**Background**

Survey-equipment integrators need a fixed-wing drone that takes off and lands vertically, to map farmland, pipelines and quarries that have no runway. Each integrator adapts it to its own customers' sensors and rigs it from a van. Multicopters cover too little ground per charge for this work.

**Goals**

- Carry 2 kg of payload, the mapping camera included.
- Fly 2.5 hours on one charge with the mapping camera, and cover at least 150 km.
- Lift at least 1.5 times its weight in hover, with the full payload.
- Give the pilot a clear forward view by camera.
- One person rigs it on site with at most one hand tool. The battery is changed with none.

**Constraints**

- Mapping camera: body 60 x 60 x 50 mm, lens 40 mm across and 22 mm long underneath, four M3 threads on a 48 mm square, 480 g, 5 V, 6 W. It looks straight down.
- Span up to 3 m. No packed piece longer than 1.5 m.
- Take-off mass up to 18 kg with the full payload.
- Flight loads of 3 g, and touchdown at 0.8 m/s on rough grass.
- Outdoor use from -10 to 40 °C, with showers.
- 40 aircraft a year. Build cost up to €15,000 without the mapping camera. Customers' sensors will change, so a changed outside shape must not mean large new tooling costs.
- The maker is a small aircraft company with its own machining and assembly. Regional suppliers offer composite work, casting, moulding, printing, sheet cutting, electronics and finishing.

---

**Hovering on a cruise battery**

I budget 13.5 kg ready to fly with the mapping camera, and 15 kg with the full payload. Printed shells may add a kilogram, so I size the structure for 16 kg, or 157 N.

Hover decides the layout. With four 508 mm propellers and 13.5 kg I expect about 48 A at 44.4 V, or 2,130 W. A plain multicopter would need 5.3 kWh for 2.5 hours. My 4.5 kg pack holds 44.4 x 25 = 1,110 Wh, so that is nearly five packs. A wing needs about 360 W in cruise, which is 900 Wh in 2.5 hours. Two minutes of hover take another 71 Wh and leave 139 Wh in reserve.

Tilting the front rotors would save the cruise motor. It would also put two moving joints under full thrust, close to the ground. Four fixed rotors and a separate pusher need no tilt joints, and each drive is a bought motor with no gearbox.

Each lift propeller gives 66 N at 6,900 rpm for about 1.6 N m, and the motor gives 2.0 N m at peak. Hover takes 39 N a rotor, so about 0.95 N m against 1.2 rated. In cruise, even if all 360 W reached the pusher's shaft at 4,300 rpm, it would ask 360 / 450 = 0.8 N m, also against 1.2.

The wing has about 0.65 m². At 20 m/s and 16 kg its lift coefficient is 157 / (245 x 0.65) = 0.99. If it stalls at 1.4, that happens near 17 m/s. The margin is thin. Before release I therefore set the autopilot to cruise at 1.3 x 17 = 22 m/s or more with the full payload, after a stall test away from people. The lift coefficient is then about the same as with 13.5 kg at 20 m/s, so the power grows with weight and speed, to 360 x 16 / 13.5 x 22 / 20 = 469 W. That asks at most 469 / 450 = 1.04 N m of the pusher. Two minutes of hover take 92 Wh at this weight. With the same 139 Wh in reserve, 879 Wh remain, or about 1.9 hours; the 2.5 hours are for the mapping camera alone.

**A tail behind the propeller**

A propeller in the nose would stand in the camera's view, so it goes behind the pod. The tail could then hang on the lift booms, but a boom from the front motor fairing to the tailplane's rear edge would be 1.8 m long and break the packing limit, unless each boom had a joint of its own. I carry the tail on one 30 mm carbon tube and let the pusher turn round its root.

This needs a hollow fixed shaft, with the stator bonded on it and the drum on two 25 x 37 x 7 bearings. The tail's leads pass through its 17 mm bore. For the load, 0.145 m² of tailplane at 296 Pa, the pressure at 22 m/s, and a coefficient of 1.1 gives 47 N. At the collar screws, 667 mm ahead of that load, the shaft is 22.9 mm across with four 3 mm holes, and sees about 47 MPa. It is 7075-T6. The flange bolts to a turned aluminium cup in the pod, so the screws do not clamp nylon.

The pusher's axis is 118 mm above the ground and its blades reach 245 mm. Unless they always stopped level, fixed blades would need the axis more than twice as high. I hinge them instead: they fly out under spin, and springs fold them along the tail tube. A 24 g blade with its centre 91 mm from the pivot asks 21 N mm, and the folded spring gives 35.

**Wings that come off with their booms**

The wing splits at 170 and 745 mm from the middle. Each inner panel keeps its boom, slides 150 mm into a carbon sleeve in the pod and clicks onto a hooked tongue. A sprung button releases it.

With one rotor at full thrust and its partner stopped, a boom twists the spar with up to 66 N x 0.498 m = 33 N m. A 25 mm round spar would fit, but a 50 x 25 mm box with the same 1.5 mm wall is about 3.5 times as stiff in torsion. At 3 g the lift is 184 N per metre of span. That bends the spar at the root joint with 113 N m, or 61 MPa. Two aluminium channels join the sleeves across the dihedral, and at the middle they see about 51 MPa.

The booms are 38.1 x 19.05 x 1 mm rectangular aluminium tube, a stock section that is only sawn, milled and drilled. Carbon would be lighter, but the cost limit speaks for aluminium. The weakest section is the cable port between the clamps. With both rotors at 66 N, up to 398 mm beyond the clamps, it takes 26 N m and about 70 MPa. The lift controllers lie inside the tubes, which cool them.

Nylon grows about 0.1 mm per metre and kelvin, and carbon hardly at all. Each wing tube is therefore bonded at one station and slides dry in its other collars.

**Shells for forty aircraft a year**

Moulded composite sandwich would make the lightest shells. But there are 25 different white shells and surfaces. At perhaps €1,500 a mould that is €37,500, or €940 on each of the first 40 aircraft before any laminating, and a customer's changed shape would need a new mould. I sinter them in PA12 nylon, with ribs, screw seats and cable ways in the same piece. I accept the extra mass. Skins are mostly 1.0 to 1.2 mm, and 2.4 mm in the rear shell, which carries the tail. Long shells are printed in lengths and bonded. Hollow pieces need openings for the powder.

Loaded metal pieces are mostly turned, milled, sawn or laser-cut, none with its own casting or mould. The battery tray and avionics deck are routed laminate.

**Steering, power and leads**

The elevator asks most of its servo: 0.032 m² x 296 Pa x 0.0485 m x 0.5 = 0.23 N m, against 0.35 rated. All four surfaces use the same servo, one to one through a 20 mm arm.

All five motors at peak draw 170 A through a 180 A anti-spark plug. One board senses current, feeds the five controllers and makes separate supplies for avionics, payload and servos. The motor branches have no fuses, because a blown one would stop a lift rotor. Each wing root has a floating connector whose 40 A contacts carry up to 35 A.

**Touching down on a camera**

The mapping camera looks through a separate belly skid, which an integrator can change by itself. Legs on the booms would have to be 134 mm high and would send each landing through the wing joints. So the aircraft stands on the skid and the ventral fin. The 78 mm feet under the booms end 56 mm above the ground and act only as outriggers.

Under the skid lie 16 mm of foam, 3,060 mm² at 0.3 MPa, which is about 920 N. At 0.8 m/s, 16 kg bring 5.1 J, and with the weight's own work the stroke is about 7 mm. The range finder starts 16 mm up and keeps about 8.

**Putting it together**

The pod is fitted out first, with the pusher on its shaft, then come the tail tube, the tail and the wings. Propellers and pusher blades go on only after the motors' directions are checked. The battery hatch hooks in at the rear and has a thumb latch at the front. Three screws open the avionics hatch.

**Against the brief**

- Payload 2 kg: met on thrust and mass. The camera's bay is the only place for it, and the rubber mounts there at 2 kg are to be tested.
- 2.5 hours and 150 km: to be tested. The energy sum holds, and 20 m/s gives 180 km.
- Hover thrust 1.5 times the weight: met by calculation, 264 / 157 = 1.68.
- Forward view: met, with a camera in the nose.
- Rigging: the wings click on, and the tail has a threaded ring and one set screw, so one key is enough. Met on tools; that one person can manage the panels is to be tested. The battery needs no tool. Met.
- Camera interface: the body and the four mounts on 48 mm fit. The lens ends only 2.5 mm above the skid's window, so contact on landing, and the view past the foam, are to be tested.
- Span 3 m: met, about 2.55 m.
- Packed length 1.5 m: met. The pod with its tail tube is the longest at 1,347 mm; the propellers are turned across the booms.
- Mass 18 kg: met, at an estimated 15 to 16 kg.
- 3 g: the splice holds by calculation, at 51 MPa against a yield of about 240 for 6061-T6. The round outer spar is stressed most: 184 x 0.536² / 2 = 26 N m at the 745 mm joint, or 123 MPa. The tube supplier must confirm the strength of both spars before release. Bonds, latches and printed shells are to be tested.
- Touchdown at 0.8 m/s: to be tested. The foam sum is for the skid on flat ground. I still have to work out a landing on the ventral fin first, which bends the tail tube and the shaft. If rough grass reaches the range finder, the skid must be deeper.
- -10 to 40 °C and showers: to be tested. Sliding tubes and belly drains serve it. The pack's capacity in the cold must be measured too, as the energy sum takes all 25 Ah.
- €15,000: not costed, so not shown until the parts list and the printing are priced for 40 aircraft. Printed shells, stock tubes and direct drives serve it, and the shells also avoid new moulds when a shape changes.

The weak spots are the thin stall margin at full payload, the lean of about 5° onto one foot on the ground, and the booms' twisting on the wing. I estimate that twist near 11.5 Hz, and before release I tune the flight controller clear of it. Take-off from the lean is to be tried on rough grass; if the aircraft slides or tips, the feet must be longer.

design.py (build123d, millimetres) builds the pieces and their assembly, and ends with product, the parts list, where each made piece names the folder of its shop programs. Its other words: bodies: what moves as one, the first standing still; joins: how the copies of a body hold; joints: a tree, each at 0 in the pose drawn; stops: copies that meet at the end of a range; loops: pins that close a linkage; springs: their two ends; cables: drawn only; order: each copy with the way it comes from, and how far; show: about six seconds of the product at work; yearly: how many are made in a year; spec: the ratings, loads, sizes and flows of such a product; drives: what moves each axis; tools: tool points with their payload; balances: it walks, flies, swims or balances. Part 1 of 5:

FILE: design.py
"""Fixed-wing survey drone: four lift rotors on two booms, and a pusher round the tail tube."""

import math
from functools import cache
from itertools import accumulate

from build123d import *

# Stations x run forward from the middle of the lift rotors; heights z from the thrust line; y to the left.

THRUST_LINE = 118  # above the floor; the aircraft stands on its belly skid and ventral fin, and the feet on the booms are outriggers
BOND = 0.15  # glue line and slip fit of printed pieces, a side
SEAM = 0.3  # gap round covers, and depth of panel lines
PANEL_LINE = 0.9
MARK_D = 4  # flush screw heads where the print is in one piece
LEAD_IN = 1  # of the printed bores that take a spar or tongue
EDGE = 1.2  # thickness of trailing edges
INSERT, HARDPOINT_INSERT = (5, 0.5, 6, 4.5), (6.5, 0.75, 8, 5.8)  # self-tapping inserts M3 and M4: outer thread, its pitch, length, pilot hole
FAR = 3000

# Pod rows: x, half width, bottom, top, fullness above, fullness below
POD = ((-305, 30, -30, 30, 2, 2), (-290, 37, -36, 38, 2.2, 2.1), (-270, 45, -53, 45, 2.5, 2.4), (-245, 53, -68, 50, 2.7, 2.8),
       (-200, 62, -80, 55, 3, 3.4), (-120, 70, -86, 60, 3.2, 3.8), (0, 73, -88, 65, 3.2, 4), (115, 73, -90, 65, 3.2, 4),
       (170, 72, -90, 63, 3.3, 4), (240, 70, -91, 56, 3.5, 4), (300, 64, -88, 44, 3.8, 4), (340, 58, -82, 33, 3.9, 4),
       (369, 52, -74, 22, 3.8, 3.9), (388, 46, -68, 12, 3.7, 3.8), (399, 38, -61, 2, 3.6, 3.6))
POD_REAR, POD_NOSE = POD[0][0], POD[-1][0]
POD_WALL, REAR_WALL, LAP_WALL, LEDGE_WALL, CAP_LAP_WALL = 1.2, 2.4, 2.7, 3.2, 6.5
REAR_SEAM, NOSE_SEAM, LAP = -215, 135, 10  # the pod is longer than the printer
CAP_SEAM = 369
BULKHEAD, CUP_WALL, CUP_RADII, CUP_DEPTHS = 4, 1.5, (27, 33.5), (20, 26)  # the bulkhead cup
HATCH_WALL, LEDGE, HATCH_BOSS = 1.1, 5, 3
AVIONICS_HATCH, AVIONICS_HATCH_HALF = (-185, 91), 54
BATTERY_HATCH, BATTERY_HATCH_Z = (93, 364), (47, 12)
AVIONICS_SCREWS = ((82, 22), (82, -22), (-176, 0))
HOOKS_Y, HOOK, HOOK_LEDGE, HOOK_PLAY = (26, -26), (10.5, 10, 6), (6.5, 3.5), 0.2  # the battery hatch hooks in at the rear
HATCH_LATCH_X, HATCH_KNOB, HATCH_SWING, HATCH_SWING_GAP = 353, (5, 3), 4, 0.4  # and a sprung bolt holds its front; a thumb opens it
HATCH_LATCH, HATCH_BOLT, HATCH_BOLT_TRAVEL, HATCH_LATCH_FLANGE = ((-10, 8), 9, (-10, -2)), (4, 4.5, -6.5), 5, (16, -7, 1.5)
REAR_MARKS, AVIONICS_MARKS, BATTERY_MARKS = ((-259, 27),), ((52, 18),), ((104, 18), (115, 18), (197, 33))
COWL_FRONT, COWL_REAR, COWL_TOP = -218, -298, -5
COWL_SCREWS = ((-235, 28), (-235, -28), (-278, 0))
COWL_VENTS = (-240, -250, -260)
INLET = ((338, 2), (290, 9), (240, 19), (226, 17), (226, -17), (240, -19), (290, -9), (338, -2))
INLET_FLOOR = ((338, 32), (226, 46))
OUTLET = ((-136, -58), (40, -57), (40, -88), (-40, -70), (-136, -61.5))
OUTLET_FLOOR = ((-136, 37), (40, 42.5))
OUTLET_SLOT = ((-12, 34), (-59.5, -55), 5)  # x, y, height over the floor
TOP_VENT_X = -202
DRAINS_X, DRAIN_D = (-175, -110, 20, 125, 229, 316), 3  # one in each bay of the belly; skid and ventral fin drain aft
FINGER_NOTCH, FINGER_NOTCH_AT = (17, 4.5), (-150, 56)  # under the avionics hatch's left edge
SIDE_SEAM, SIDE_MARKS = ((130, -6), (239, -11), (370, -23)), ((141, -1), (224, -4))
LENS_Z, NOSE_WINDOW_D, BEZEL, BEZEL_RIM = -31, 34, (62, 52), (2.5, 1.2)
CAP_SCREW_X, CAP_MARK_X, CAP_OVAL = 375, 382, (36, 20)
MAST_X, MAST_Z, MAST_H, MAST_D, MAST_FOOT_D, MAST_BORE, MAST_THREAD = 156, 64.5, 27, 22, 30, 6, 12
MAST_STUD, MAST_TIP, MAST_SEAT, MAST_NUT, MAST_DOUBLER_D = 13, 8, 5, (18, 6), 72
DISC_D, DISC_H = 76, 23
COAX_LOOP_X, COAX_LOOP_Y, COAX_LOOP_Z, COAX_LOOP_R = (116, 245), -52, 18, 17  # beside the battery: with this slack in the antenna's lead, the hatch lies down by the pod
STUB_ANTENNA_X, STUB_ANTENNA_Z = -239, 53
PROBE_AT, SWITCH_AT, RANGER_AT, RANGER_D, RANGER_Z = (315, -23), (80, -31), (273, -40), 26, (-102, -80)
CAMERA_X, CAMERA_PITCH, CAMERA_FLOOR, SKID_TOP = 76, 48, -84, -87.5
SKID_TOP_SIZE, SKID_SOLE_SIZE, SKID_SOLE = (78, 80), (70, 74), -102
SKID_WINDOW, SKID_RECESS, SKID_SCREW_HOLE, LENS_L = (46, 2), 1.5, 11.5, 22
SKID_PAD_T, SKID_BEAM = THRUST_LINE + SKID_SOLE, (12, -76)  # two frames pass the landing on
DAMPER_D, DAMPER_H = 8, 10
BATTERY, BATTERY_X, BATTERY_Z, STRAPS_X = (215, 90, 102), 219.5, -74, (180, 238)
FRAME_T, BATTERY_PLAY, BATTERY_STOP_Z = 4, 1.5, -58
BATTERY_RAMP, BATTERY_RAMP_Y, HANDLE_X = (10, 18), (33, 38), 210  # ramps lead the pack in between its stops
BATTERY_PLUG, BATTERY_PLUG_AT = (32, 16, 24), (106, 0, 46)  # QS10
TRAY, TRAY_X, TRAY_PITCH, PAD_T = (166, 72, 3), 229, (148, 44), 2
TRAY_Z = BATTERY_Z - PAD_T - TRAY[2]
BOARD, BOARD_X, BOARD_Z, BOARD_PITCH, STANDOFF = (116, 82, 1.6), -50, -74, (106, 72), 35
DECK, DECK_X = (172, 84, 2), -78
BOARD_PLUGS = {"battery": (44, 0), "front left": (22, 31), "rear left": (12, 31), "front right": (22, -31), "rear right": (12, -31),
               "pusher": (-49, 0), "avionics": (-51, 22), "servos": (-51, -22), "payload": (-37, 8.5), "backup": (-51, -13)}
DECK_NOTCH, DECK_NOTCH_X, DECK_SLOT_X = (28, 21), -33, -100  # over the lift motors' plugs, and for the small leads
BATTERY_LEADS = (14, 4.4)  # pitch and holes
PILOT, PILOT_X, PILOT_PITCH = (84, 44, 28), -48, (68, 30)
ESC, ESC_PITCH, PUSHER_ESC_X, PUSHER_ESC_Z = (67, 31, 12), 61, -150, -77

# Wing, measured in its own plane, which rises by the dihedral
DIHEDRAL, WING_Z, INCIDENCE, WING_THICK, WING_CAMBER = 3, 9, 1.5, 0.13, 0.04
ROOT_Y, BOOM_SEAM_Y, TIP_Y = 170, 745, 1123
SPLICE_Y = 457  # the inner panel is longer than the printer
ROOT_LE, ROOT_CHORD, TIP_LE, TIP_CHORD = 110, 283, 120, 253
SKIN, RIB, END_RIB, BOOM_RIB = 1.1, 1.0, 1.6, 4
BLEND = ((44, 24, 42, 21), (62, 15, 26, 12), (80, 8, 13, 6), (100, 3, 4, 2), (122, 0.5, 0.6, 0.3), (146, 0, 0, 0), (170, 0, 0, 0))  # y, more nose, more tail, more depth
BLEND_LINE_Y, BUMPER_Y, BUMPER_DEPTH = 110, (116, 142), 18
SPAR_X, SPAR_Z, SPAR, SPAR_WALL, SPAR_R, SPAR_START = 38, 8.4, (50, 25), 1.5, 3, 20  # a box, which takes the booms' torque
SPAR_NOSE, SPAR_NOSE_TAPER = (12, 15), 3  # outside and inside the spar
REAR_SPAR_X, REAR_SPAR_Z, REAR_SPAR_D, REAR_SPAR_BORE, REAR_SPAR_START = -78, 5, 12, 10, 76
JOINER_D, JOINER_Y, REAR_JOINER_Y, LINER_RIB = 18, (640, 1040), (695, 800), 4
SLEEVE_Y, SLEEVE_PLAY = (4, 169.5), 0.1  # the spars slide into sleeves in the stubs
SPLICE_HALF, SPLICE_WALL, SPLICE_FLANGE = 55, 2.5, 14  # two channels join the sleeves
DUCT_X, DUCT_Z, DUCT_D = -42, 7.5, 18
SPAR_LINE_X, FLAP_LINE_X = -10, (-118, -98)
STUB_MARKS, ROOT_MARKS = ((10, 162), (-110, 162)), ((-88, 194), (-60, 190))
ACCESS_X, ACCESS_Y, ACCESS_MARKS = -70, (790, 872), ((-66, 768), (-66, 866), (14, 846), (-2, 790))
LATCH, LATCH_OFFSET = (22, 28, 3), 24
STEM, LATCH_TRAVEL, LATCH_PLAY, LATCH_STOP = (18, 8, 15.8), 3, 0.25, (7.4, -10, -9)  # the button's stem, and the screw that keeps it in
TONGUE, TONGUE_ENDS, TONGUE_DROP, CATCH, TONGUE_RAMP = (6.35, 8), (-46, 15), 6, 2.2, (9, 4.4)
LATCH_SPRING, LATCH_SPRING_FREE, LATCH_SPRING_SEAT = (0.5, 6, 7), 16, -26  # wire, outside, turns
ROOT_PLUG, ROOT_PLUG_BODY, ROOT_PLUG_PITCH, ROOT_PLUG_GAP, ROOT_PLUG_FLOAT = (53, 12.5, 1), (41, 11, 10), 47.04, 6.4, 0.6  # D-sub 9W4, shell B
PANEL_PLUG, PANEL_PLUG_FLANGE = (12, 10), (15, 1.5)
AILERON_Y, AILERON_X, AILERON_RANGE = (850, 1116), (-92, -79), (-28, 22)
# Winglet rows: y, z, cant, leading edge, chord, thickness, camber
WINGLET = ((1123, 0, 0, 120, 253, 0.13, 0.04), (1150, 0, 0, 120, 252, 0.128, 0.039), (1177, 0, 6, 120, 251, 0.118, 0.034),
           (1202, 4, 21, 114, 247, 0.098, 0.024), (1222, 15, 39, 84, 219, 0.082, 0.014), (1240, 32, 49, 40, 179, 0.076, 0.008),
           (1260, 56, 51, -24, 128, 0.074, 0.004), (1281, 79, 52, -103, 68, 0.08, 0))
WINGLET_PINS_X, STROBE_AT, STROBE_LENS = (75, -45), (86, 1184), (36, 16, 3.5)
STROBE, STROBE_SINK, STROBE_FLOOR, STROBE_SCREWS = (40, 19, 4), 3.5, 2, ((54, 1182), (22, 1180))
STROBE_COVER = ((-22, 1176), (40, 1168), (128, 1168), (128, 1200), (70, 1197), (20, 1188))

# Servo, linkage and hinges
SERVO_X, SERVO_T, SERVO_H, SERVO_LUGS_X, SERVO_LUG_Z, SERVO_LUG_T = (-9, 21), 10, 35, (-12.5, 24.5), -17, 1.5
ARM_R, ARM_FACE, BALL_H, LINK_L, HORN_T = 20, 4.5, 5, 16, 2.66
COVER_X, COVER_Z, COVER_T, COVER_SCREWS = (-17, 29), (-46, 16), 1.2, ((6, -41), (6, 11))
HINGE_D, HINGE_GAP, TAIL_RANGE = 2, 0.6, 25
HINGE_BUSH, SHAFT_BUSH, BUSH_PLAY = (3.5, 3), (7, 5), 0.04  # bonded into the print
HINGE_SEAT, HINGE_END_PLAY = 8, 2  # a wire is bonded at its outer end only; the inner end slides in a blind hole, clear of the floor
SERVO_LEAD_D = 9  # passes a servo plug, which is joined at the open bay and pushed back in

# Booms and lift drives
BOOM_Y, BOOM_Z, BOOM_W, BOOM_H, BOOM_WALL, BOOM_R, BOOM_HALF = 700, 26, 38.1, 19.05, 1, 1.6, 501
BOOM_TOP, BOOM_BOTTOM = BOOM_Z + BOOM_H / 2, BOOM_Z - BOOM_H / 2
BOOM_PORT_X, BOOM_PORT, LEAD_HOLE_X, LEAD_HOLE_D, LIFT_ESC_X = -28, (50, 24), 404, 14, 320
BOOM_PEG_D = 8  # locates the boom under its front clamp
CLAMPS_X, CLAMP_W, CLAMP_FLOOR, CLAMP_HALF, CLAMP_PITCH, CLAMP_PLAY = (72, -62), 9.53, 6, 28.5, 48, 0.25
CLAMP_PAD, CLAMP_SQUEEZE, BOOM_SEAT_W = (36, 1.5), 0.3, 16  # rubber of 70 Shore A; at 0.3 N m on its screws a clamp presses the boom on its seat with 600 N
CLAMP_GAP, CLAMP_RELIEF, BOOM_SEAT_BEAM = 1.2, (19, 1), (6, 13)  # the legs stay clear of the wing, the pad bears beside the tube's walls, and a beam backs the seat
BOOM_PLUG, BOOM_PLUGS_X, BOOM_PLUG_Y, BOOM_BAY_W = (16, 8.2, 12), (-26, -42), 679, 34  # XT60 with a signal pin, in a bay of the wing
ROTOR_X, MOTOR_D, MOTOR_H, MOTOR_PCD = 460, 76, 48.5, 32
MOUNT, POST, MOUNT_PITCH, SIDE_SCREW_X, STRAP_T = (80, 60, 3), (17, 10.7, 18.9), (70, 49), 27, 3.04
SIDE_SCREW_HOLE, CHEEK_OVAL = 3.2, (13, 5, 0.6)  # the pod's screws pass into the boom and pin the mount
NACELLE_SEAMS_X = (-78, -34, 34)
NACELLE = ((-100, 21.5, -12, 12, 8, 8), (-80, 23, -12, 12.5, 7, 7), (-44, 35, -12.5, 14, 5, 5), (0, 37, -12.5, 14.5, 5, 5), (40, 36, -12.5, 15, 4.5, 4.5),
           (62, 31, -12, 16, 3, 3), (85, 22, -10, 13, 2.4, 2.4), (103, 12, -6.5, 8, 2.1, 2.1), (111, 5.5, -3.5, 4, 2, 2), (114, 1.5, -1, 1.2, 2, 2))
PROP_HUB_D, PROP_HUB_H, PROP_PILOT, PROP_PITCH, PROP_SCREWS = 32, 12, 6, 152, 18
PROP_BLADE = ((29, 15), (38, 19), (52, 35), (72, 47), (110, 50), (160, 46), (205, 39), (236, 30), (249, 21), (254, 9))  # radius, chord
PROP_ANGLES = (-3, 3, 18, 9)
PROP_CAP_D, PROP_CAP_H, PROP_CAP_RECESS = 33, 15, (26, 4)
FOOT_X, FOOT_H, FOOT_W, FOOT_HALF, FOOT_SOLE, FOOT_BOLT_X = 205, 78, 13, 60, 22, 52

# Pusher, measured aft from the pod's rear face
FLANGE_D, FLANGE_T, FLANGE_PCD, SHAFT_PILOT, SHAFT_BORE, PHASE_HOLE = 58, 6, 44, (22, 3), 17, (20, 8.5)
SHOULDER, STATOR_SEAT_D, STATOR, STATOR_D = (31, 17), 28, (17, 37), 54
BEARING_BORE, BEARING_D, BEARING_W, BEARINGS_Z = 25, 37, 7, (47, 80)  # 6805-2RS
NUT_Z, NUT_H, SPIGOT_Z, SPIGOT_D = 90, 7, (98, 138), 22.9  # locknut KM5, M25 x 1.5
MAGNETS, MAGNETS_D = (16, 38), (55, 61)
DRUM_D, DRUM_FRONT, DRUM_WEB, DRUM_FACE, DRUM_TUBE_D, LIP_D = 64, 24, 44, 56, 41, 33
DRUM_HOLES, CAP_HOLES_R, BALANCE_SCREW_Z = (25.2, 7, (68, 90, 112)), 26.2, 41
HUB_SCREWS, HUB_SCREW_SEAT, HUB_SCREW_THREAD = (26, (47, 133)), 65, 8.5
CAP_CONE, CAP_NECK_D, CAP_FLATS, EARS, CAP_FILLET = (71, 78), 45, 49, (78, 30), 2.5
# The blades fly out as the pusher turns; when it stops, springs fold them along the tail tube, clear of the ground
BLADE_PIVOT, BLADE_RANGE, BLADE_BOLT = (31, 65), (-5, 87), (4, 3, 7)  # shoulder, thread and its length
BLADE_ROOT, BLADE_FORK, BLADE_HEEL, BLADE_PLAY = (19, 9, 14), 11, (12, 5.5, 11), (1, 0.2, 0.7)  # play: radial, sideways, in front
BLADE_SPRING, BLADE_SPRING_LEGS, BLADE_SPRING_WIND = (0.9, 6, 0.95, 9), (65, 254, 11), 145  # wire, mean, pitch, whole turns; where the legs leave
PUSHER_BLADE = ((46, 18), (55, 21), (72, 38), (100, 50), (140, 49), (185, 39), (225, 25), (245, 15))  # radius, chord
PUSHER_PITCH, PUSHER_ANGLE = 300, 12
COLLAR_D, COLLAR_Z, COLLAR_SCREW_Z, FERRULE = 36, (98, 119, 164), 108, (33, 35)
TUBE_D, TUBE_BORE, TUBE_PINS_Z = 30, 28, (148, 18)  # a pin at each end clocks the tail

# Tail coupling, measured aft from the front of its collar
COUPLING_X, CUP_D, CUP_L, COUPLING_FLANGE, COUPLING_SPIGOT = -879, 35, 36, (39.5, 3), (34, 31, 66)
RING_Z, RING_D, RING_THREAD, RING_RELIEF, RING_SCREW_Z = (29, 55.5), (42, 53), 42, 4.15, 52
SOCKET_Z, SOCKET_SEAT_D, KEY_Z, SEAT_KEY_Z, TAIL_PLUG_D, TAIL_PLUG_Z = (39, 50, 56, 68, 86), 38, 53, 78, 16, 56
PLUG_KEYWAY = (3, 9.4)  # in line with the coupling's key, it clocks each half of the connector

# Tail
CONE = ((-1198, 2, 3, 7, 2, 2), (-1170, 8, -3, 13, 2, 2), (-1110, 15, -12, 18, 2, 2), (-1040, 22, -22, 23, 2, 2), (-975, 26.5, -26.5, 26.5, 2, 2), (-935, 26.5, -26.5, 26.5, 2, 2))
TAIL_SKIN, TAIL_FRAME_T, TAIL_FRAME_X = 1, 1.2, -995
FIN_Z, FIN_LE, FIN_CHORD, FIN_THICK = (8, 252), (-951, -1073), (200, 122), 0.1
RUDDER_Z, RUDDER_X = (24, 237), (-1100, -1156)
FIN_CAP = ((-1202, 1.5, 251, 254, 2, 2), (-1180, 7, 247, 262, 2, 2.4), (-1140, 13, 246, 270, 2, 2.6), (-1100, 15, 246, 274, 2, 2.6), (-1072, 12, 248, 273, 2, 2.4),
           (-1060, 7, 253, 269, 2, 2), (-1056, 2, 259, 263, 2, 2))
FIN_CAP_SCREWS_X, FIN_CAP_SEAT, FIN_CAP_SEAMS_X, FIN_MARKS = (-1149, -1094), 255, (-1157, -1122), ((-1134, 9), (-1078, 9))
COMPASS, COMPASS_X = (18, 9, 5), -1120  # under the fin cap, far from the motors' currents
TAILPLANE_Z, TAILPLANE_Y, TAILPLANE_LE, TAILPLANE_CHORD, TAILPLANE_THICK = -4, (58, 388), (-1011, -1043), (215, 148), 0.095
HINGE_MARKS = ((-1148, 345), (-1148, 305))
TIP_CAP = ((0, 0, 0), (5, 2, 2.5), (10, 1, 1.5), (14, -4, -5))  # further out, more nose, more depth
ELEVATOR_X, ELEVATOR_SERVO, ELEVATOR_SHAFT = -1160, (-1030, -19, -21), (5, 0.7, 84)
ELEVATOR_HORN_T, FLAT_ANGLE, HORN_BOSS = 4.76, 45, (6.4, 8)  # a set screw bears on the shaft's flat
TAIL_ROD_X, TAIL_ROD_D, TAIL_ROD_HALF, TAIL_PIN_X = -1080, 8, 290, -1130
TAIL_LUG, TAIL_LUG_X, TAIL_SCREW_Y, TAIL_SCREW_SEAT = (14, 15, 6), -1101, 50, 3.5
VENTRAL = ((-THRUST_LINE, -1088, -994, 5.5), (-85, -1083, -985, 6.5), (-52, -1083, -974, 9), (-38, -1085, -963, 13.5), (-28, -1088, -952, 19))  # z, rear, front, half width
VENTRAL_SOLE_T = 3
VENTRAL_SCREWS, VENTRAL_SEAM_X, VENTRAL_MARKS = ((-1068, -48), (-988, -48)), -1052, ((-1076, -112), (-1005, -112))
TENON, TENON_ROOT, KEEL_BEAM_H = (10, 8, 4), (26, 14), 8.5  # the fin is the rear leg: two flared tenons hold it, each under a beam across the keel

UP, DOWN, FORE, AFT, LEFT, RIGHT = (0, 0, 1), (0, 0, -1), (1, 0, 0), (-1, 0, 0), (0, 1, 0), (0, -1, 0)
BASE = (Align.CENTER, Align.CENTER, Align.MIN)
HANG = (Align.CENTER, Align.CENTER, Align.MAX)
CUT = Mode.SUBTRACT


# ---------------------------------------------------------------- lofts and tool bodies

def between(a, b, t):
    return a + (b - a) * t


def one(shape):
    """The result of a boolean as a single shape."""
    return Compound(list(shape)) if isinstance(shape, list) else shape


def less(shape, *tools):
    return one(shape.cut(*tools))


def within(shape, *limits):
    for limit in limits:
        shape = one(shape.intersect(limit))
    return shape


def joined(shape, *others):
    for other in others:
        shape = one(shape.fuse(other))
    return shape


def slab(x=(-FAR, FAR), y=(-FAR, FAR), z=(-FAR, FAR)):
    (x0, x1), (y0, y1), (z0, z1) = sorted(x), sorted(y), sorted(z)
    return Solid.make_box(x1 - x0, y1 - y0, z1 - z0, Plane((x0, y0, z0)))


def around(middle, size):
    return middle - size / 2, middle + size / 2


def peg(d, z0, z1):
    return Solid.make_cylinder(d / 2, abs(z1 - z0), Plane((0, 0, min(z0, z1))))


def spanwise(d, x, z, y0, y1):
    return Solid.make_cylinder(d / 2, abs(y1 - y0), Plane((x, min(y0, y1), z), z_dir=LEFT))


def flare(d, depth):
    """The lead-in of a bore that runs down from z = 0."""
    return Solid.make_cone(d / 2, d / 2 + LEAD_IN, depth, Plane((0, 0, -depth)))


def mark(place):
    return place * peg(MARK_D, -SEAM, 1)


def insert_hole(insert=INSERT, deeper=1.5):
    return peg(insert[3], -insert[2] - deeper, 0.5)


def prism(corners, z0, z1, grow=0.0, radius=0.0):
    outline = Wire.make_polygon([(x, y, z0) for x, y in corners])
    face = Face(outline.offset_2d(grow, kind=Kind.INTERSECTION) if grow else outline)
    return Solid.extrude(face.fillet_2d(radius, face.vertices()) if radius else face, (0, 0, z1 - z0))


def tablet(x, y, z, radius):
    return prism(((x[0], y[0]), (x[1], y[0]), (x[1], y[1]), (x[0], y[1])), *z, radius=radius)


def above(a, b, drop=0.0):
    """All that lies over the sloping plane through the points a and b (x, z)."""
    slope = math.degrees(math.atan2(b[1] - a[1], b[0] - a[0]))
    return Location((a[0], 0, a[1] - drop), (0, -((slope + 90) % 180 - 90), 0)) * slab(z=(0, FAR))


def corners(pitch, x=0.0, y=0.0):
    return [(x + i * pitch[0] / 2, y + j * pitch[1] / 2) for i in (1, -1) for j in (1, -1)]


def facing(origin, z_dir, x_dir=None):
    return Location(Plane(origin=origin, x_dir=x_dir, z_dir=z_dir))


def on_skin(shape, origin, way):
    """The place where a line from origin leaves the shape, with z square to the skin."""
    hits = shape.find_intersection_points(Axis(origin, way))
    point, normal = max(hits, key=lambda hit: hit[0].dot(Vector(way)))
    return facing(point, normal)


def top_marks(shape, points, sides=(1,)):
    return [mark(on_skin(shape, (x, side * y, 0), UP)) for x, y in points for side in sides]


def lengthwise(place):
    """The same place, with its x pointing forward."""
    plane = Plane(place)
    return facing(plane.origin, plane.z_dir, Vector(LEFT).cross(plane.z_dir))


def opposite(place):
    """The same place on the right side, for a piece that is symmetric about its own XZ plane."""
    plane = Plane(place)
    return facing(*(Vector(v.X, -v.Y, v.Z) for v in (plane.origin, plane.z_dir, plane.x_dir)))


def both(*places):
    return [*places, *map(opposite, places)]


def mirrored(piece):
    with BuildPart() as right:
        add(piece)
        mirror(about=Plane.XZ, mode=Mode.REPLACE)
    return right.part


def even(rows, count):
    """Rows at even steps, on curves that pass through the given ones and never overshoot them."""
    steps = [math.hypot(b[0] - a[0], max(abs(v - u) for u, v in zip(a[1:4], b[1:4]))) for a, b in zip(rows, rows[1:])]
    rates = [[(v - u) / h for u, v in zip(a, b)] for a, b, h in zip(rows, rows[1:], steps)]
    slopes = [rates[0], *([2 * p * q / (p + q) if p * q > 0 else 0 for p, q in zip(a, b)] for a, b in zip(rates, rates[1:])), rates[-1]]
    starts, out = [0, *accumulate(steps)], []
    for i in range(count):
        run = i * starts[-1] / (count - 1)
        k = max(k for k in range(len(steps)) if starts[k] <= run)
        h = steps[k]
        t = (run - starts[k]) / h
        out.append([(1 + 2 * t) * (1 - t) ** 2 * a + t * (1 - t) ** 2 * h * p + t * t * (3 - 2 * t) * b + t * t * (t - 1) * h * q
                    for a, b, p, q in zip(rows[k], rows[k + 1], slopes[k], slopes[k + 1])])
    return out


def oval(half_a, half_b, full_up, full_down, count=24):
    """Points round a superellipse, from its lowest point."""
    for k in range(count):
        a, b = math.sin(2 * math.pi * k / count), -math.cos(2 * math.pi * k / count)
        power = full_up if b > 0 else full_down
        reach = (abs(a) ** power + abs(b) ** power) ** (-1 / power)
        yield half_a * a * reach, half_b * b * reach


def ring(points):
    return Wire([Edge.make_spline(points, periodic=True, parameters=list(range(len(points) + 1)))])


@cache
def hull(rows, wall=0.0, count=22):
    """A smooth body along x through rows; with wall, the room inside it."""
    rows, sections = even(rows, count), []
    for k, (x, half, bottom, top, full_up, full_down) in enumerate(rows):
        a, b = rows[max(k - 1, 0)], rows[min(k + 1, count - 1)]
        side, under, over = (wall * math.hypot(1, (b[i] - a[i]) / (b[0] - a[0])) for i in (1, 2, 3))
        half, bottom, top = half - side, bottom + under, top - over
        if not wall or min(half, (top - bottom) / 2) > 1.5:
            sections.append(ring([Vector(x, y, (top + bottom) / 2 + z) for y, z in oval(half, (top - bottom) / 2, full_up, full_down)]))
    return Solid.make_loft(sections)


def foil_z(foil, u, side):
    """Height of a NACA four-digit aerofoil at the share u of its chord: side 1 above, -1 below, 0 the mean line."""
    nose, chord, thick, camber, incidence = foil
    half = 5 * thick * (0.2969 * math.sqrt(u) - 0.126 * u - 0.3516 * u ** 2 + 0.2843 * u ** 3 - 0.1036 * u ** 4)
    mean = camber * (u * (0.8 - u) / 0.16 if u < 0.4 else (1 - u) * (0.2 + u) / 0.36)
    return chord * (mean + side * half) + side * EDGE * u / 2 + math.tan(math.radians(incidence)) * (nose - u * chord - SPAR_X)


def foil_at(foil, x, side):
    return foil_z(foil, (foil[0] - x) / foil[1], side)


def foil_wire(foil, wall=0.0):
    """The aerofoil's outline in the XZ plane; with wall, that of the room inside."""
    nose, chord = foil[:2]
    shares = [(k / 12) ** 2 for k in range(13)]

    def point(u, side):
        slope = (foil_z(foil, u + 1e-5, side) - foil_z(foil, u, side)) / (1e-5 * chord)
        lap = 1 + 0.5 * math.exp(-u / 0.04)  # thicker round the leading edge
        return Vector(nose - u * chord, 0, foil_z(foil, u, side) - side * wall * lap * math.hypot(1, slope))

    def closes(inside, outside):
        for _ in range(24):
            u = (inside + outside) / 2
            inside, outside = (u, outside) if point(u, 1).Z - point(u, -1).Z > 0.9 else (inside, u)
        return inside

    if not wall:
        points = [point(u, 1) for u in shares[::-1]] + [point(u, -1) for u in shares[1:]]
        return Wire([Edge.make_spline(points, parameters=list(range(25))), Edge.make_line(points[-1], points[0])])
    first, last = max(closes(0.3, 0), 3 * wall / chord), closes(0.3, 1)
    upper, lower = ([point(between(first, last, u), side) for u in shares] for side in (1, -1))
    over, under = (Edge.make_spline(points, parameters=list(range(13))) for points in (upper, lower[::-1]))
    return Wire([over, Edge.make_line(upper[-1], lower[-1]), under, Edge.make_line(lower[0], upper[0])])


@cache
def panel(foil_of, y0, y1, wall=0.0):
    """A straight-tapered panel from y0 to y1; with wall, the room inside it."""
    return Solid.make_loft([Pos(0, y, 0) * foil_wire(foil_of(y), wall) for y in (y0, y1)], ruled=True)


def wing_foil(y):
    t = (y - ROOT_Y) / (TIP_Y - ROOT_Y)
    return between(ROOT_LE, TIP_LE, t), between(ROOT_CHORD, TIP_CHORD, t), WING_THICK, WING_CAMBER, INCIDENCE


def tail_foil(y):
    t = max(abs(y) - TAILPLANE_Y[0], 0) / (TAILPLANE_Y[1] - TAILPLANE_Y[0])
    return between(*TAILPLANE_LE, t), between(*TAILPLANE_CHORD, t), TAILPLANE_THICK, 0, 0


def fin_foil(z):
    t = (z - FIN_Z[0]) / (FIN_Z[1] - FIN_Z[0])
    return between(*FIN_LE, t), between(*FIN_CHORD, t), FIN_THICK, 0, 0


def blade(rows, pitch, hand, steepest):
    """A twisted propeller blade along x that blows toward -z; hand 1 turns anticlockwise."""
    sections = []
    for radius, chord in rows:
        angle = min(math.degrees(math.atan(pitch / (2 * math.pi * radius))), steepest)
        foil = (0.42 * chord, chord, min(max(0.09, 200 / radius / chord), 0.36), 0.03, 0)
        outline = Rot(0, 0, 90) * Rot(0, -angle, 0) * foil_wire(foil)
        sections.append(Pos(radius, 0, 0) * (outline if hand > 0 else outline.mirror(Plane.XZ)))
    return Solid.make_loft(sections)


def turn_profile(*points):
    """Revolves a profile of (radius, z) corners about z, into the piece being built."""
    with BuildSketch(Plane.XZ) as profile:
        Polygon(*points, align=None)
    revolve(profile.sketch, Axis.Z)


WING = Location((0, 0, WING_Z), (DIHEDRAL, 0, 0))
TAILPLANE = Pos(0, 0, TAILPLANE_Z)
FIN = Rot(90, 0, 0)
PUSHER = facing((POD_REAR, 0, 0), AFT, LEFT)
COUPLING = facing((COUPLING_X, 0, 0), AFT, UP)


# ---------------------------------------------------------------- control surfaces and their servos

class Flap:
    """A hinged surface cut from a panel. Its frame has z along the hinge, x forward and y toward the side of the horn."""

    def __init__(self, foil_of, span, hinge_x, gap):
        self.foil_of, self.span, self.gap = foil_of, span, gap
        ends = [Vector(x, y, foil_at(foil_of(y), x, 0)) for x, y in zip(hinge_x, span)]
        self.radii = [(foil_at(foil_of(y), x, 1) - foil_at(foil_of(y), x, -1)) / 2 - 0.25 for x, y in zip(hinge_x, span)]
        way = (ends[1] - ends[0]).normalized()
        self.length = (ends[1] - ends[0]).length
        self.frame = facing(ends[0], way, Vector(DOWN).cross(way))

    def envelope(self, grow, lip, past):
        """The round nose, grown, and all behind it; it ends past both ends of the flap."""
        over = 30 / self.length
        radii = [between(*self.radii, t) for t in (-over, 1 + over)]
        heights = (-30, self.length + 30)
        nose = Solid.make_loft([Wire.make_circle(between(*radii, t) + grow, Plane((0, 0, between(*heights, t)), x_dir=AFT)) for t in (0, 0.5, 1)])
        fronts = [0.55 * r + lip if lip else 0 for r in radii]
        behind = Solid.make_loft([Wire.make_polygon([(x, -40, z), (x, 40, z), (-150, 40, z), (-150, -40, z)]) for x, z in zip(fronts, heights)], ruled=True)
        return within(self.frame * joined(behind, nose), slab(y=(self.span[0] - past, self.span[1] + past)))

    def bay(self, wall=0.0, past=0.0):
        return self.envelope(HINGE_GAP + wall, 0.8 + wall, past)

    def shell(self, wall, root_block, tip_block):
        """The hollow surface. Behind the blocks on its hinge line it is open at both ends, so the powder is blown straight through."""
        y0, y1 = self.span
        outer = within(panel(self.foil_of, y0 - 5, y1 + 5), self.envelope(0, 0, -self.gap))
        room = within(panel(self.foil_of, y0 - 3, y1 + 3, wall), self.envelope(-wall, 0, 1))
        deep, long = root_block
        blocks = slab((-deep, 20), z=(-30, long)), slab((-4, 20), z=(self.length - tip_block, FAR)), slab((-4, 20), z=around(self.length / 2, 4))
        return less(outer, less(room, *(self.frame * b for b in blocks)))


AILERON = Flap(wing_foil, AILERON_Y, AILERON_X, 0.8)
RUDDER = Flap(fin_foil, RUDDER_Z, RUDDER_X, 1.8)
ELEVATOR = Flap(tail_foil, TAILPLANE_Y, (ELEVATOR_X, ELEVATOR_X), 0.4)
AILERON_SERVO = AILERON.frame * Pos(50, -2, 5)
RUDDER_SERVO = RUDDER.frame * Pos(50, 0, 48)
ELEVATOR_DRIVE = facing(ELEVATOR_SERVO, RIGHT, AFT)
AILERON_HORN = AILERON.frame * Pos(0, 0, 5)
RUDDER_HORN = RUDDER.frame * Pos(0, 0, 48)
ELEVATOR_HORN = facing((ELEVATOR_X, ELEVATOR_SERVO[1], TAILPLANE_Z), RIGHT, AFT)
END_LEAD = facing((SERVO_X[1] - 5, 0, -SERVO_H), DOWN)
SIDE_LEAD = facing((SERVO_X[0], -0.5, -28), AFT)
HORN_TAB = ((-17, -5), (0, 9))


def lug_places(servo, side):
    """Seats of a servo's two screws; it is put in from that side of its frame's y."""
    return [servo * facing((x, side * SERVO_LUG_T / 2, SERVO_LUG_Z), (0, side, 0)) for x in SERVO_LUGS_X]


def servo_tray(servo, side):
    """The walls and bosses that seat a servo."""
    tray = slab((SERVO_X[0] - 1.3, SERVO_X[1] + 1.3), (-side * (SERVO_T / 2 + 1.3), side * 30), (-SERVO_H - 1.3, 1))
    return [servo * tray, *(place * peg(7.6, -8, 30) for place in lug_places(servo, side))]


def servo_pocket(servo, side, lead):
    pocket = slab((SERVO_X[0] - 0.3, SERVO_X[1] + 0.3), (-side * (SERVO_T / 2 + 0.3), side * 30), (-SERVO_H - 0.3, ARM_FACE + 1))
    lugs = slab((SERVO_LUGS_X[0] - 2.9, SERVO_LUGS_X[1] + 2.9), (-side * SERVO_LUG_T / 2, side * 30), around(SERVO_LUG_Z, 5.8))
    return [servo * pocket, servo * lugs, servo * lead * peg(SERVO_LEAD_D, -1, 4), *(place * peg(1.7, -7.2, 0) for place in lug_places(servo, side))]


def arm_slot(servo):
    return servo * slab((-13, 13), (0, 30), (1.2, ARM_FACE + 0.8))


def cover_zone(servo, side, grow=0.0):
    plan = tablet((COVER_X[0] - grow, COVER_X[1] + grow), (-COVER_Z[1] - grow, -COVER_Z[0] + grow), (0, side * 30), 4 + grow)
    return servo * Rot(-90, 0, 0) * plan


def cover_screws(flap, servo, side):
    skin = panel(flap.foil_of, flap.span[0] - 70, flap.span[1])
    way = Plane(servo).y_dir * side
    return [on_skin(skin, (servo * Pos(x, 0, z)).position, way) for x, z in COVER_SCREWS]


def servo_bay(flap, servo, side):
    """What stays solid round a servo under its cover, and what is cut away for it."""
    y0, y1 = flap.span[0] - 70, flap.span[0] + 110
    screws = cover_screws(flap, servo, side)
    solid = [less(cover_zone(servo, side, 1.5), panel(flap.foil_of, y0, y1, 2.4)), *servo_tray(servo, side), *(s * peg(5.5, -7.5, 0) for s in screws)]
    away = [less(cover_zone(servo, side, SEAM), panel(flap.foil_of, y0, y1, COVER_T)), *servo_pocket(servo, side, END_LEAD), arm_slot(servo), *(s * peg(1.7, -8, 0) for s in screws)]
    return solid, away


def servo_cover(flap, servo, side):
    y0, y1 = flap.span[0] - 70, flap.span[0] + 110
    with BuildPart() as cover:
        add(within(panel(flap.foil_of, y0, y1), cover_zone(servo, side)))
        add(panel(flap.foil_of, y0, y1, COVER_T), mode=CUT)
        add([s * peg(2.6, -3, 1) for s in cover_screws(flap, servo, side)] + [arm_slot(servo)], mode=CUT)
    return cover.part


def horn_slot(horn):
    return horn * slab((HORN_TAB[0][0] - BOND, HORN_TAB[0][1] + BOND), (0, 20), (ARM_FACE - HORN_T - BOND, ARM_FACE + BOND))


def hinge_bushes(flap):
    """The faces of the bosses at both ends of a flap, with z outward."""
    inset = 0.3 + 3 * abs(Plane(flap.frame).z_dir.X)
    return [flap.frame * facing((0, 0, inset), DOWN), flap.frame * Pos(0, 0, flap.length - inset)]


def flap_on_wire(flap, horn, wall, root_block):
    with BuildPart() as surface:
        add(flap.shell(wall, root_block, 8))
        add(within(horn * slab((-19, -3), z=(-0.2, 6.5)), panel(flap.foil_of, *flap.span, wall / 2)))
        add([end * peg(6, -5, 0) for end in hinge_bushes(flap)])
        add([flap.frame * peg(HINGE_D + 0.3, -10, flap.length + 10), horn_slot(horn)], mode=CUT)
        add([end * peg(HINGE_BUSH[0] + BOND, -HINGE_BUSH[1], 4) for end in hinge_bushes(flap)], mode=CUT)
    return surface.part


@cache
def make_left_aileron():
    return flap_on_wire(AILERON, AILERON_HORN, SKIN, (19, 12))


def make_right_aileron():
    return mirrored(make_left_aileron())


def make_rudder():
    return flap_on_wire(RUDDER, RUDDER_HORN, TAIL_SKIN, (5, 10))


@cache
def make_left_servo_cover():
    return servo_cover(AILERON, AILERON_SERVO, -1)


def make_right_servo_cover():
    return mirrored(make_left_servo_cover())


def make_rudder_servo_cover():
    return servo_cover(RUDDER, RUDDER_SERVO, 1)


def horn_sketch():
    (rear, front), (top, knee) = HORN_TAB
    with BuildSketch() as outline:
        Polygon((rear, top), (front, top), (front, knee), (3.2, ARM_R - 2), (3.2, ARM_R + 3.2), (-3.2, ARM_R + 3.2), (rear, knee), align=None)
        fillet(outline.vertices().group_by(Axis.Y)[-1], 2.5)
    return outline.sketch


def make_horn():
    with BuildPart() as horn:
        extrude(horn_sketch(), HORN_T)
        with Locations((0, ARM_R, HORN_T)):
            Hole(1)
    return horn.part


def shaft_section(play=0.0):
    """The elevator shaft with its flat."""
    d, flat, _ = ELEVATOR_SHAFT
    with BuildSketch() as section:
        Circle(d / 2 + play)
        with Locations((d / 2 - flat + play, 0)):
            Rectangle(d, d * 2, align=(Align.MIN, Align.CENTER), mode=CUT)
    return section.sketch


HORN_SET_SCREW = Rot(0, 0, FLAT_ANGLE) * facing((HORN_BOSS[1], 0, ELEVATOR_HORN_T / 2), FORE, UP)


def elevator_horn_sketch():
    with BuildSketch() as outline:
        Circle(4.8)
        Polygon((4, 1), (3.2, ARM_R), (-3.2, ARM_R), (-4.6, 1), align=None)
        with Locations((0, ARM_R)):
            Circle(3.2)
        with Locations(Rot(0, 0, FLAT_ANGLE)):
            Rectangle(HORN_BOSS[1], HORN_BOSS[0], align=(Align.MIN, Align.CENTER))
        add(shaft_section(0.05), rotation=FLAT_ANGLE, mode=CUT)
    return outline.sketch


def make_elevator_horn():
    with BuildPart() as horn:
        extrude(elevator_horn_sketch(), ELEVATOR_HORN_T)
        with Locations((0, ARM_R, ELEVATOR_HORN_T)):
            Hole(1)
        with Locations(HORN_SET_SCREW):
            Cylinder(1.5, HORN_BOSS[1] - 1, align=HANG, mode=CUT)
    return horn.part


def make_elevator_shaft():
    with BuildPart() as shaft:
        extrude(shaft_section(), ELEVATOR_SHAFT[2], both=True)
    return shaft.part


AILERON_WIRE = (HINGE_END_PLAY - HINGE_SEAT, round(AILERON.length) + 6)
RUDDER_WIRE = (HINGE_END_PLAY - HINGE_SEAT, round(RUDDER.length) + 9)


def hinge_wire(ends):
    with BuildPart() as wire:
        Cylinder(HINGE_D / 2, ends[1] - ends[0], align=BASE)
    return wire.part


def make_aileron_wire():
    return hinge_wire(AILERON_WIRE)


def make_rudder_wire():
    return hinge_wire(RUDDER_WIRE)


# ---------------------------------------------------------------- wing

def flap_line(y):
    return between(*FLAP_LINE_X, (y - ROOT_Y) / (BOOM_SEAM_Y - ROOT_Y))


def line_zone(line, y0, y1, width):
    return prism(((line(y0) - width / 2, y0), (line(y0) + width / 2, y0), (line(y1) + width / 2, y1), (line(y1) - width / 2, y1)), -30, 60)


def latch_seat(seam_y):
    """Where the latch button's cap has its underside, outboard of a seam."""
    y = seam_y + LATCH_OFFSET
    return Pos(SPAR_LINE_X, y, round(foil_at(wing_foil(y), SPAR_LINE_X, 1) - LATCH[2] + 0.5, 1))


TONGUE_PLACE = facing((-TONGUE[0] / 2, 0, -TONGUE_DROP), FORE, LEFT)
STOP_SCREW = facing(LATCH_STOP, RIGHT, FORE)


def tongue_way(grow, y0, y1):
    return slab(around(0, TONGUE[0] + 2 * grow), (y0, y1), (-TONGUE_DROP - TONGUE[1] - grow, -TONGUE_DROP + grow))


def tongue_boss(seam_y):
    return latch_seat(seam_y) * slab(around(0, TONGUE[0] + 3), (TONGUE_ENDS[0] - 2, -LATCH_OFFSET), (-TONGUE_DROP - TONGUE[1] - 1.5, 10))


def tongue_seat(seam_y):
    return latch_seat(seam_y) * tongue_way(BOND, TONGUE_ENDS[0] - 0.5, 1 - LATCH_OFFSET)


def latch_housing(seam_y):
    """What stays solid round the button, its spring, its stop screw and the tongue."""
    solid = [slab(around(0, LATCH[0] + 3), around(0, LATCH[1] + 3), (-LATCH_TRAVEL - 1.2, 20)), slab(around(0, STEM[0] + 3), around(0, STEM[1] + 3), (-STEM[2] - LATCH_TRAVEL - 1.5, 0)),
             peg(LATCH_SPRING[1] + 3.2, -50, 0), tongue_way(1.6, -LATCH_OFFSET, TONGUE_ENDS[1] + 2.5), tongue_way(2.6, -LATCH_OFFSET, 4 - LATCH_OFFSET), STOP_SCREW * peg(7.2, -6, LATCH_OFFSET + LATCH_STOP[1])]
    return [latch_seat(seam_y) * s for s in solid]


def latch_recess(seam_y):
    mouth = [tongue_way(grow, y, y + 1).faces().sort_by(Axis.Y)[0].outer_wire() for grow, y in ((SEAM + LEAD_IN, -LATCH_OFFSET - 0.5), (SEAM, 2.5 - LATCH_OFFSET))]
    away = [tablet(around(0, LATCH[0] + 2 * SEAM), around(0, LATCH[1] + 2 * SEAM), (-LATCH_TRAVEL, 10), 2.3),
            slab(around(0, STEM[0] + 2 * LATCH_PLAY), around(0, STEM[1] + 2 * LATCH_PLAY), (-STEM[2] - LATCH_TRAVEL - SEAM, 0)), peg(LATCH_SPRING[1] + 0.8, LATCH_SPRING_SEAT, -STEM[2]),
            joined(tongue_way(SEAM, -LATCH_OFFSET, TONGUE_ENDS[1] + 1), Solid.make_loft(mouth)), STOP_SCREW * joined(peg(1.7, -7, 1), peg(4.8, 0, 20))]
    return [latch_seat(seam_y) * a for a in away]


ROOT_PLUG_BACK = ROOT_PLUG_GAP / 2 + ROOT_PLUG[2] + ROOT_PLUG_BODY[2]
ROOT_PLUG_SCREWS = [facing((x, 0, ROOT_PLUG_GAP / 2), DOWN, FORE) for x in around(0, ROOT_PLUG_PITCH)]


def in_seam(y, side):
    """The place of a connector in a seam, with z into the outer (1) or the inner piece (-1)."""
    return facing((DUCT_X, y, DUCT_Z), (0, side, 0), FORE)


def root_plug_boss(side):
    return in_seam(ROOT_Y, side) * slab(around(0, ROOT_PLUG[0] + 5), around(0, ROOT_PLUG[1] + 4), (0, ROOT_PLUG_BACK - 2))


def root_plug_seat(side, play):
    steps = ((ROOT_PLUG, ROOT_PLUG_GAP / 2 + ROOT_PLUG[2]), (ROOT_PLUG_BODY, ROOT_PLUG_BACK + 1))
    seat = joined(*(tablet(around(0, size[0] + 2 * play), around(0, size[1] + 2 * play), (-1, depth), 2) for size, depth in steps), *(s * peg(1.7, -8, 0) for s in ROOT_PLUG_SCREWS))
    return in_seam(ROOT_Y, side) * seat


def panel_plug_boss(side):
    return in_seam(BOOM_SEAM_Y, side) * peg(PANEL_PLUG_FLANGE[0] + 2.7, 0, PANEL_PLUG[1] - 1)


def panel_plug_seat(side):
    """A shoulder for the flange, and a flat that keys the body."""
    body = less(peg(PANEL_PLUG[0] + 2 * BOND, 0, PANEL_PLUG[1] + 1), slab((PANEL_PLUG[0] / 2 - 1 + BOND, FAR)))
    return in_seam(BOOM_SEAM_Y, side) * joined(body, peg(PANEL_PLUG_FLANGE[0] + 2 * BOND, -1, PANEL_PLUG_FLANGE[1]))


SLEEVE = SLEEVE_PLAY + SPAR_WALL  # how far the sleeve's outside lies off the spar


def spar_section(grow):
    with BuildSketch() as section:
        RectangleRounded(SPAR[0] + 2 * grow, SPAR[1] + 2 * grow, max(SPAR_R + grow, 1))
    return section.sketch

def spar_way(grow, y0, y1):
    return facing((SPAR_X, 0, SPAR_Z), LEFT, FORE) * tablet(around(0, SPAR[0] + 2 * grow), around(0, SPAR[1] + 2 * grow), (y0, y1), SPAR_R + grow)


def tube_collars(stations, d, x, z):
    return [spanwise(d + 2.7, x, z, *around(y, 9)) for y in stations]


def rib(y, thick=RIB):
    """A rib with its lightening holes and cable way."""
    holes = (spanwise(d, x, z, y - 5, y + 5) for d, x, z in ((20, 82, 7), (22, 6, 10), (DUCT_D, DUCT_X, DUCT_Z), (5, -124, 1)))
    return less(slab(y=around(y, thick)), *holes)


def boom_rib(y, cable_way):
    """A rib that carries a boom's clamps to the spars."""
    holes = (spanwise(d, x, z, y - 5, y + 5) for d, x, z in ((10, 96, 5), cable_way, (5, -124, 1)))
    return less(joined(slab(y=around(y, RIB)), slab((REAR_SPAR_X - 8, CLAMPS_X[0] + 10), around(y, BOOM_RIB))), *holes)


def web(line, y0, y1, z):
    """A shear web behind a panel line, with lightening holes."""
    count = round((y1 - y0) / 48)
    stations = (between(y0, y1, (k + 0.5) / count) for k in range(count))
    size = 2.2 * z if z > 6 else 7
    holes = [Pos(line(y), y, z) * Rot(0, 90, 0) * tablet(around(0, size), around(0, 34), (-6, 6), size / 2 - 0.3) for y in stations]
    return less(line_zone(line, y0, y1, 1.6), *holes)


def wing_segment(y0, y1, solid, away, lines):
    """A length of wing: skin and end ribs, with what stays solid inside it and what is cut away."""
    room = less(panel(wing_foil, y0 + END_RIB, y1 - END_RIB, SKIN), *solid)
    under_lines = panel(wing_foil, y0 - 2, y1 + 2, SEAM)
    with BuildPart() as segment:
        add(panel(wing_foil, y0, y1))
        add(room, mode=CUT)
        add(away, mode=CUT)
        add([less(within(zone, slab(z=(3, 60))), under_lines) for zone in lines], mode=CUT)
    return segment.part


def inner_segment(y0, y1, ribs, collars, solid, away):
    stringers = [less(slab(around(x, 1.6)), slab(z=around(z, d + 0.4))) for x, z, d in ((SPAR_X, SPAR_Z, SPAR[1]), (REAR_SPAR_X, REAR_SPAR_Z, REAR_SPAR_D))]  # rest the skins on the spars
    webs = [web(lambda y: SPAR_LINE_X, y0, y1, 9), web(flap_line, y0, y1, 3), *stringers]
    stations = (y0 + 4, *ribs, *collars, y1 - 4)
    seats = [*(spar_way(1.35, *around(y, 9)) for y in stations), *tube_collars(stations, REAR_SPAR_D, REAR_SPAR_X, REAR_SPAR_Z)]
    tubes = [spar_way(BOND, y0 - 1, y1 + 1), spanwise(REAR_SPAR_D + 2 * BOND, REAR_SPAR_X, REAR_SPAR_Z, y0 - 1, y1 + 1)]
    escapes = [spanwise(18, 82, 7, y - 3, y + 3) for y in (y0, y1)]
    lines = [line_zone(line, y0 - 1, y1 + 1, PANEL_LINE) for line in (lambda y: SPAR_LINE_X, flap_line)]
    return wing_segment(y0, y1, [*map(rib, ribs), *webs, *seats, *solid], [*tubes, *escapes, *away], lines)


@cache
def make_left_root_segment():
    solid = [*latch_housing(ROOT_Y), root_plug_boss(1)]
    away = [*latch_recess(ROOT_Y), root_plug_seat(1, BOND), spanwise(DUCT_D, DUCT_X, DUCT_Z, *around(SPLICE_Y, 8)), *top_marks(panel(wing_foil, ROOT_Y, SPLICE_Y), ROOT_MARKS)]
    return inner_segment(ROOT_Y, SPLICE_Y, (266, 362), (), solid, away)


def make_right_root_segment():
    return mirrored(make_left_root_segment())


BOOM_PLACE = Pos(0, BOOM_Y, BOOM_Z)
HARDPOINTS = [Location((x, BOOM_Y + side * CLAMP_PITCH / 2, BOOM_TOP), (180, 0, 0)) for x in CLAMPS_X for side in (-1, 1)]


BOOM_SOCKETS = [facing((x, BOOM_PLUG_Y, DUCT_Z), LEFT, UP) for x in BOOM_PLUGS_X]
SERVO_WAY = (6, DUCT_X - 12, DUCT_Z + 6)


def socket_seat(size):
    """The pocket of a socket that lies under z = 0, with a shoulder behind it and a window for its leads."""
    wide, high, long = size
    return joined(slab(around(0, wide + 2 * BOND), around(0, high + 2 * BOND), (-long, 1)), slab(around(0, wide - 3), around(0, high - 3), (-long - 3, 0)))


@cache
def make_left_boom_segment():
    level = WING.inverse()
    ribs = [round((level * h).position.Y) for h in HARDPOINTS[:2]]
    wide, high, long = BOOM_PLUG
    solid = [boom_rib(ribs[0], SERVO_WAY), boom_rib(ribs[1], (DUCT_D, DUCT_X, DUCT_Z)), tongue_boss(BOOM_SEAM_Y), panel_plug_boss(-1),
             *(s * slab(around(0, wide + 3), around(0, high + 3), (-long - 1.5, 0)) for s in BOOM_SOCKETS)]
    away = [tongue_seat(BOOM_SEAM_Y), spanwise(DUCT_D, DUCT_X, DUCT_Z, *around(SPLICE_Y, 8)), panel_plug_seat(-1), *(s * socket_seat(BOOM_PLUG) for s in BOOM_SOCKETS)]
    with BuildPart() as segment:
        add(inner_segment(SPLICE_Y, BOOM_SEAM_Y, (565,), ribs, solid, away))
        for x in CLAMPS_X:  # seats for the boom
            seat = tablet(around(x, BOOM_SEAT_W), around(BOOM_Y, 2 * CLAMP_HALF + 7), (BOOM_TOP, BOOM_TOP + 11), 3)
            add(less(level * seat, panel(wing_foil, SPLICE_Y, BOOM_SEAM_Y, SKIN / 2)))
            add(level * slab(around(x, BOOM_SEAT_BEAM[0]), around(BOOM_Y, CLAMP_PITCH), (BOOM_TOP + 0.5, BOOM_TOP + BOOM_SEAT_BEAM[1])))
        add([*(level * h * peg(2 * HARDPOINT_INSERT[0], -14, -0.5) for h in HARDPOINTS), level * Pos(CLAMPS_X[0], BOOM_Y, BOOM_TOP) * peg(BOOM_PEG_D - SEAM, -2.5, 0.2)])
        add([level * h * insert_hole(HARDPOINT_INSERT, 3) for h in HARDPOINTS], mode=CUT)
        add(level * tablet(around(BOOM_PORT_X, BOOM_PORT[0]), around(BOOM_Y, BOOM_BAY_W), (BOOM_Z, BOOM_TOP + 22), 4), mode=CUT)
    return segment.part


def make_right_boom_segment():
    return mirrored(make_left_boom_segment())


def winglet_pins():
    return [facing((x, TIP_Y - 10, round(foil_at(wing_foil(TIP_Y), x, 0))), LEFT) for x in WINGLET_PINS_X]


@cache
def make_left_outer_panel():
    y0, y1, ribs = BOOM_SEAM_Y, TIP_Y, (795, 880, 960, 1035)
    bay_solid, bay_away = servo_bay(AILERON, AILERON_SERVO, -1)
    access_y, step_y = ACCESS_Y
    solid = [*map(rib, ribs), *tube_collars((y0 + 4, *ribs), JOINER_D, SPAR_X, SPAR_Z), *tube_collars((y0 + 4, ribs[0]), REAR_SPAR_BORE, REAR_SPAR_X, REAR_SPAR_Z),
             web(flap_line, y0, AILERON_Y[0] - 2, 3), slab((-80, SPAR_LINE_X + 1), around(step_y, 1.6), (14, 60)), slab(around(SPAR_LINE_X, 1.6), (y0, step_y), (19, 60)),
             AILERON.bay(SKIN, END_RIB), AILERON.frame * peg(6, -12, 0), slab((-FAR, -66), (AILERON_Y[1], y1)), *bay_solid,
             *latch_housing(y0), panel_plug_boss(1), *(p * peg(7, -2, 10) for p in winglet_pins())]
    away = [spanwise(JOINER_D + 2 * BOND, SPAR_X, SPAR_Z, y0 - 1, JOINER_Y[1] + 2), spanwise(REAR_SPAR_BORE + BOND, REAR_SPAR_X, REAR_SPAR_Z, y0 - 1, REAR_JOINER_Y[1] + 2),
            AILERON.bay(), AILERON.frame * peg(HINGE_D + BOND, -HINGE_SEAT, AILERON.length + 12), *bay_away, *latch_recess(y0),
            panel_plug_seat(1), spanwise(18, 82, 7, *around(y0, 6)), spanwise(20, 20, 9, *around(y1, 6)),
            *(p * peg(3 + BOND, 0, 11) for p in winglet_pins()), *top_marks(panel(wing_foil, y0, y1), ACCESS_MARKS)]
    lines = [line_zone(flap_line, y0 - 1, AILERON_Y[0] - 1, PANEL_LINE),
             joined(slab((-84, SPAR_LINE_X), around(step_y, PANEL_LINE)), slab(around(SPAR_LINE_X, PANEL_LINE), (y0 + 40, step_y + PANEL_LINE / 2)),
                    slab((ACCESS_X, SPAR_LINE_X), around(access_y, PANEL_LINE)), slab(around(ACCESS_X, PANEL_LINE), (access_y - PANEL_LINE / 2, step_y)))]
    outer = wing_segment(y0, y1, solid, away, lines)
    with BuildPart() as relieved:  # the seams at both ends show as fine gaps
        add(outer)
        for y in (y0, y1):
            add(less(slab(y=around(y, 2 * PANEL_LINE)), panel(wing_foil, y - 3, y + 3, 0.5)), mode=CUT)
    return relieved.part


def make_right_outer_panel():
    return mirrored(make_left_outer_panel())


@cache
def winglet_body(wall=0.0):
    """The loft starts inside the wing, so that it leaves the tip without a wave."""
    rows = even(((TIP_Y - 70, *WINGLET[0][1:]), *WINGLET), 19)[:19 if wall < 0.5 else 17]
    sections = [Location((0, y, z), (cant, 0, 0)) * foil_wire((nose, chord, thick, camber, INCIDENCE * camber / WING_CAMBER), wall) for y, z, cant, nose, chord, thick, camber in rows]
    return within(Solid.make_loft(sections), slab(y=(TIP_Y, FAR)))


@cache
def make_left_winglet():
    room = less(winglet_body(SKIN + 0.1), slab(y=(0, TIP_Y + END_RIB)), *(p * peg(7, 10, 22) for p in winglet_pins()))
    with BuildPart() as winglet:
        add(winglet_body())
        add(room, mode=CUT)
        add([facing((20, TIP_Y, 9), LEFT, FORE) * tablet((-40, 40), (-9, 9), (-3, 3), 8), *(p * peg(3 + BOND, 9, 20.5) for p in winglet_pins())], mode=CUT)
    return winglet.part


def strobe_zone(grow):
    return prism(STROBE_COVER, STROBE_FLOOR, 50, grow, 2)


def strobe_seat():
    """Where the strobe's lens comes through the cover."""
    return lengthwise(on_skin(winglet_body(), (*STROBE_AT, 0), UP))


STROBE_SEAT = strobe_seat()
STROBE_LEAD = STROBE_SEAT * facing((0, -STROBE[1] / 2, -STROBE_SINK - STROBE[2] / 2), RIGHT)
STROBE_WAY = STROBE_LEAD * peg(6, -1, 14)
STROBE_SEATS = [facing((x, y, STROBE_FLOOR - 2), DOWN, FORE) for x, y in STROBE_SCREWS]


def make_right_winglet():
    with BuildPart() as winglet:
        add(make_left_winglet())
        add(within(joined(prism(STROBE_COVER, STROBE_FLOOR - 1.2, 50, 1.4), *(s * peg(7.4, -2, 20) for s in STROBE_SEATS)), winglet_body(0.45)))
        add([strobe_zone(BOND), STROBE_WAY, *(s * joined(peg(2.6, -3, 1), peg(4.8, 0, 20)) for s in STROBE_SEATS)], mode=CUT)
    return mirrored(winglet.part)


def make_strobe_cover():
    solid = [STROBE_SEAT * slab(around(0, STROBE[0] + 2), around(0, STROBE[1] + 2), (-STROBE_SINK, 5)), *(s * peg(6, -30, 0) for s in STROBE_SEATS)]
    with BuildPart() as cover:
        add(within(winglet_body(), strobe_zone(0)))
        add([less(within(winglet_body(1.3), prism(STROBE_COVER, 0, 50, -1.5)), *solid), STROBE_WAY], mode=CUT)
        add([s * peg(1.7, -11, 0) for s in STROBE_SEATS], mode=CUT)
        with BuildSketch(Plane(STROBE_SEAT)) as opening:
            Ellipse(STROBE_LENS[0] / 2 + BOND, STROBE_LENS[1] / 2 + BOND)
        extrude(opening.sketch, STROBE_SINK + 1, both=True, mode=CUT)
    return mirrored(cover.part)
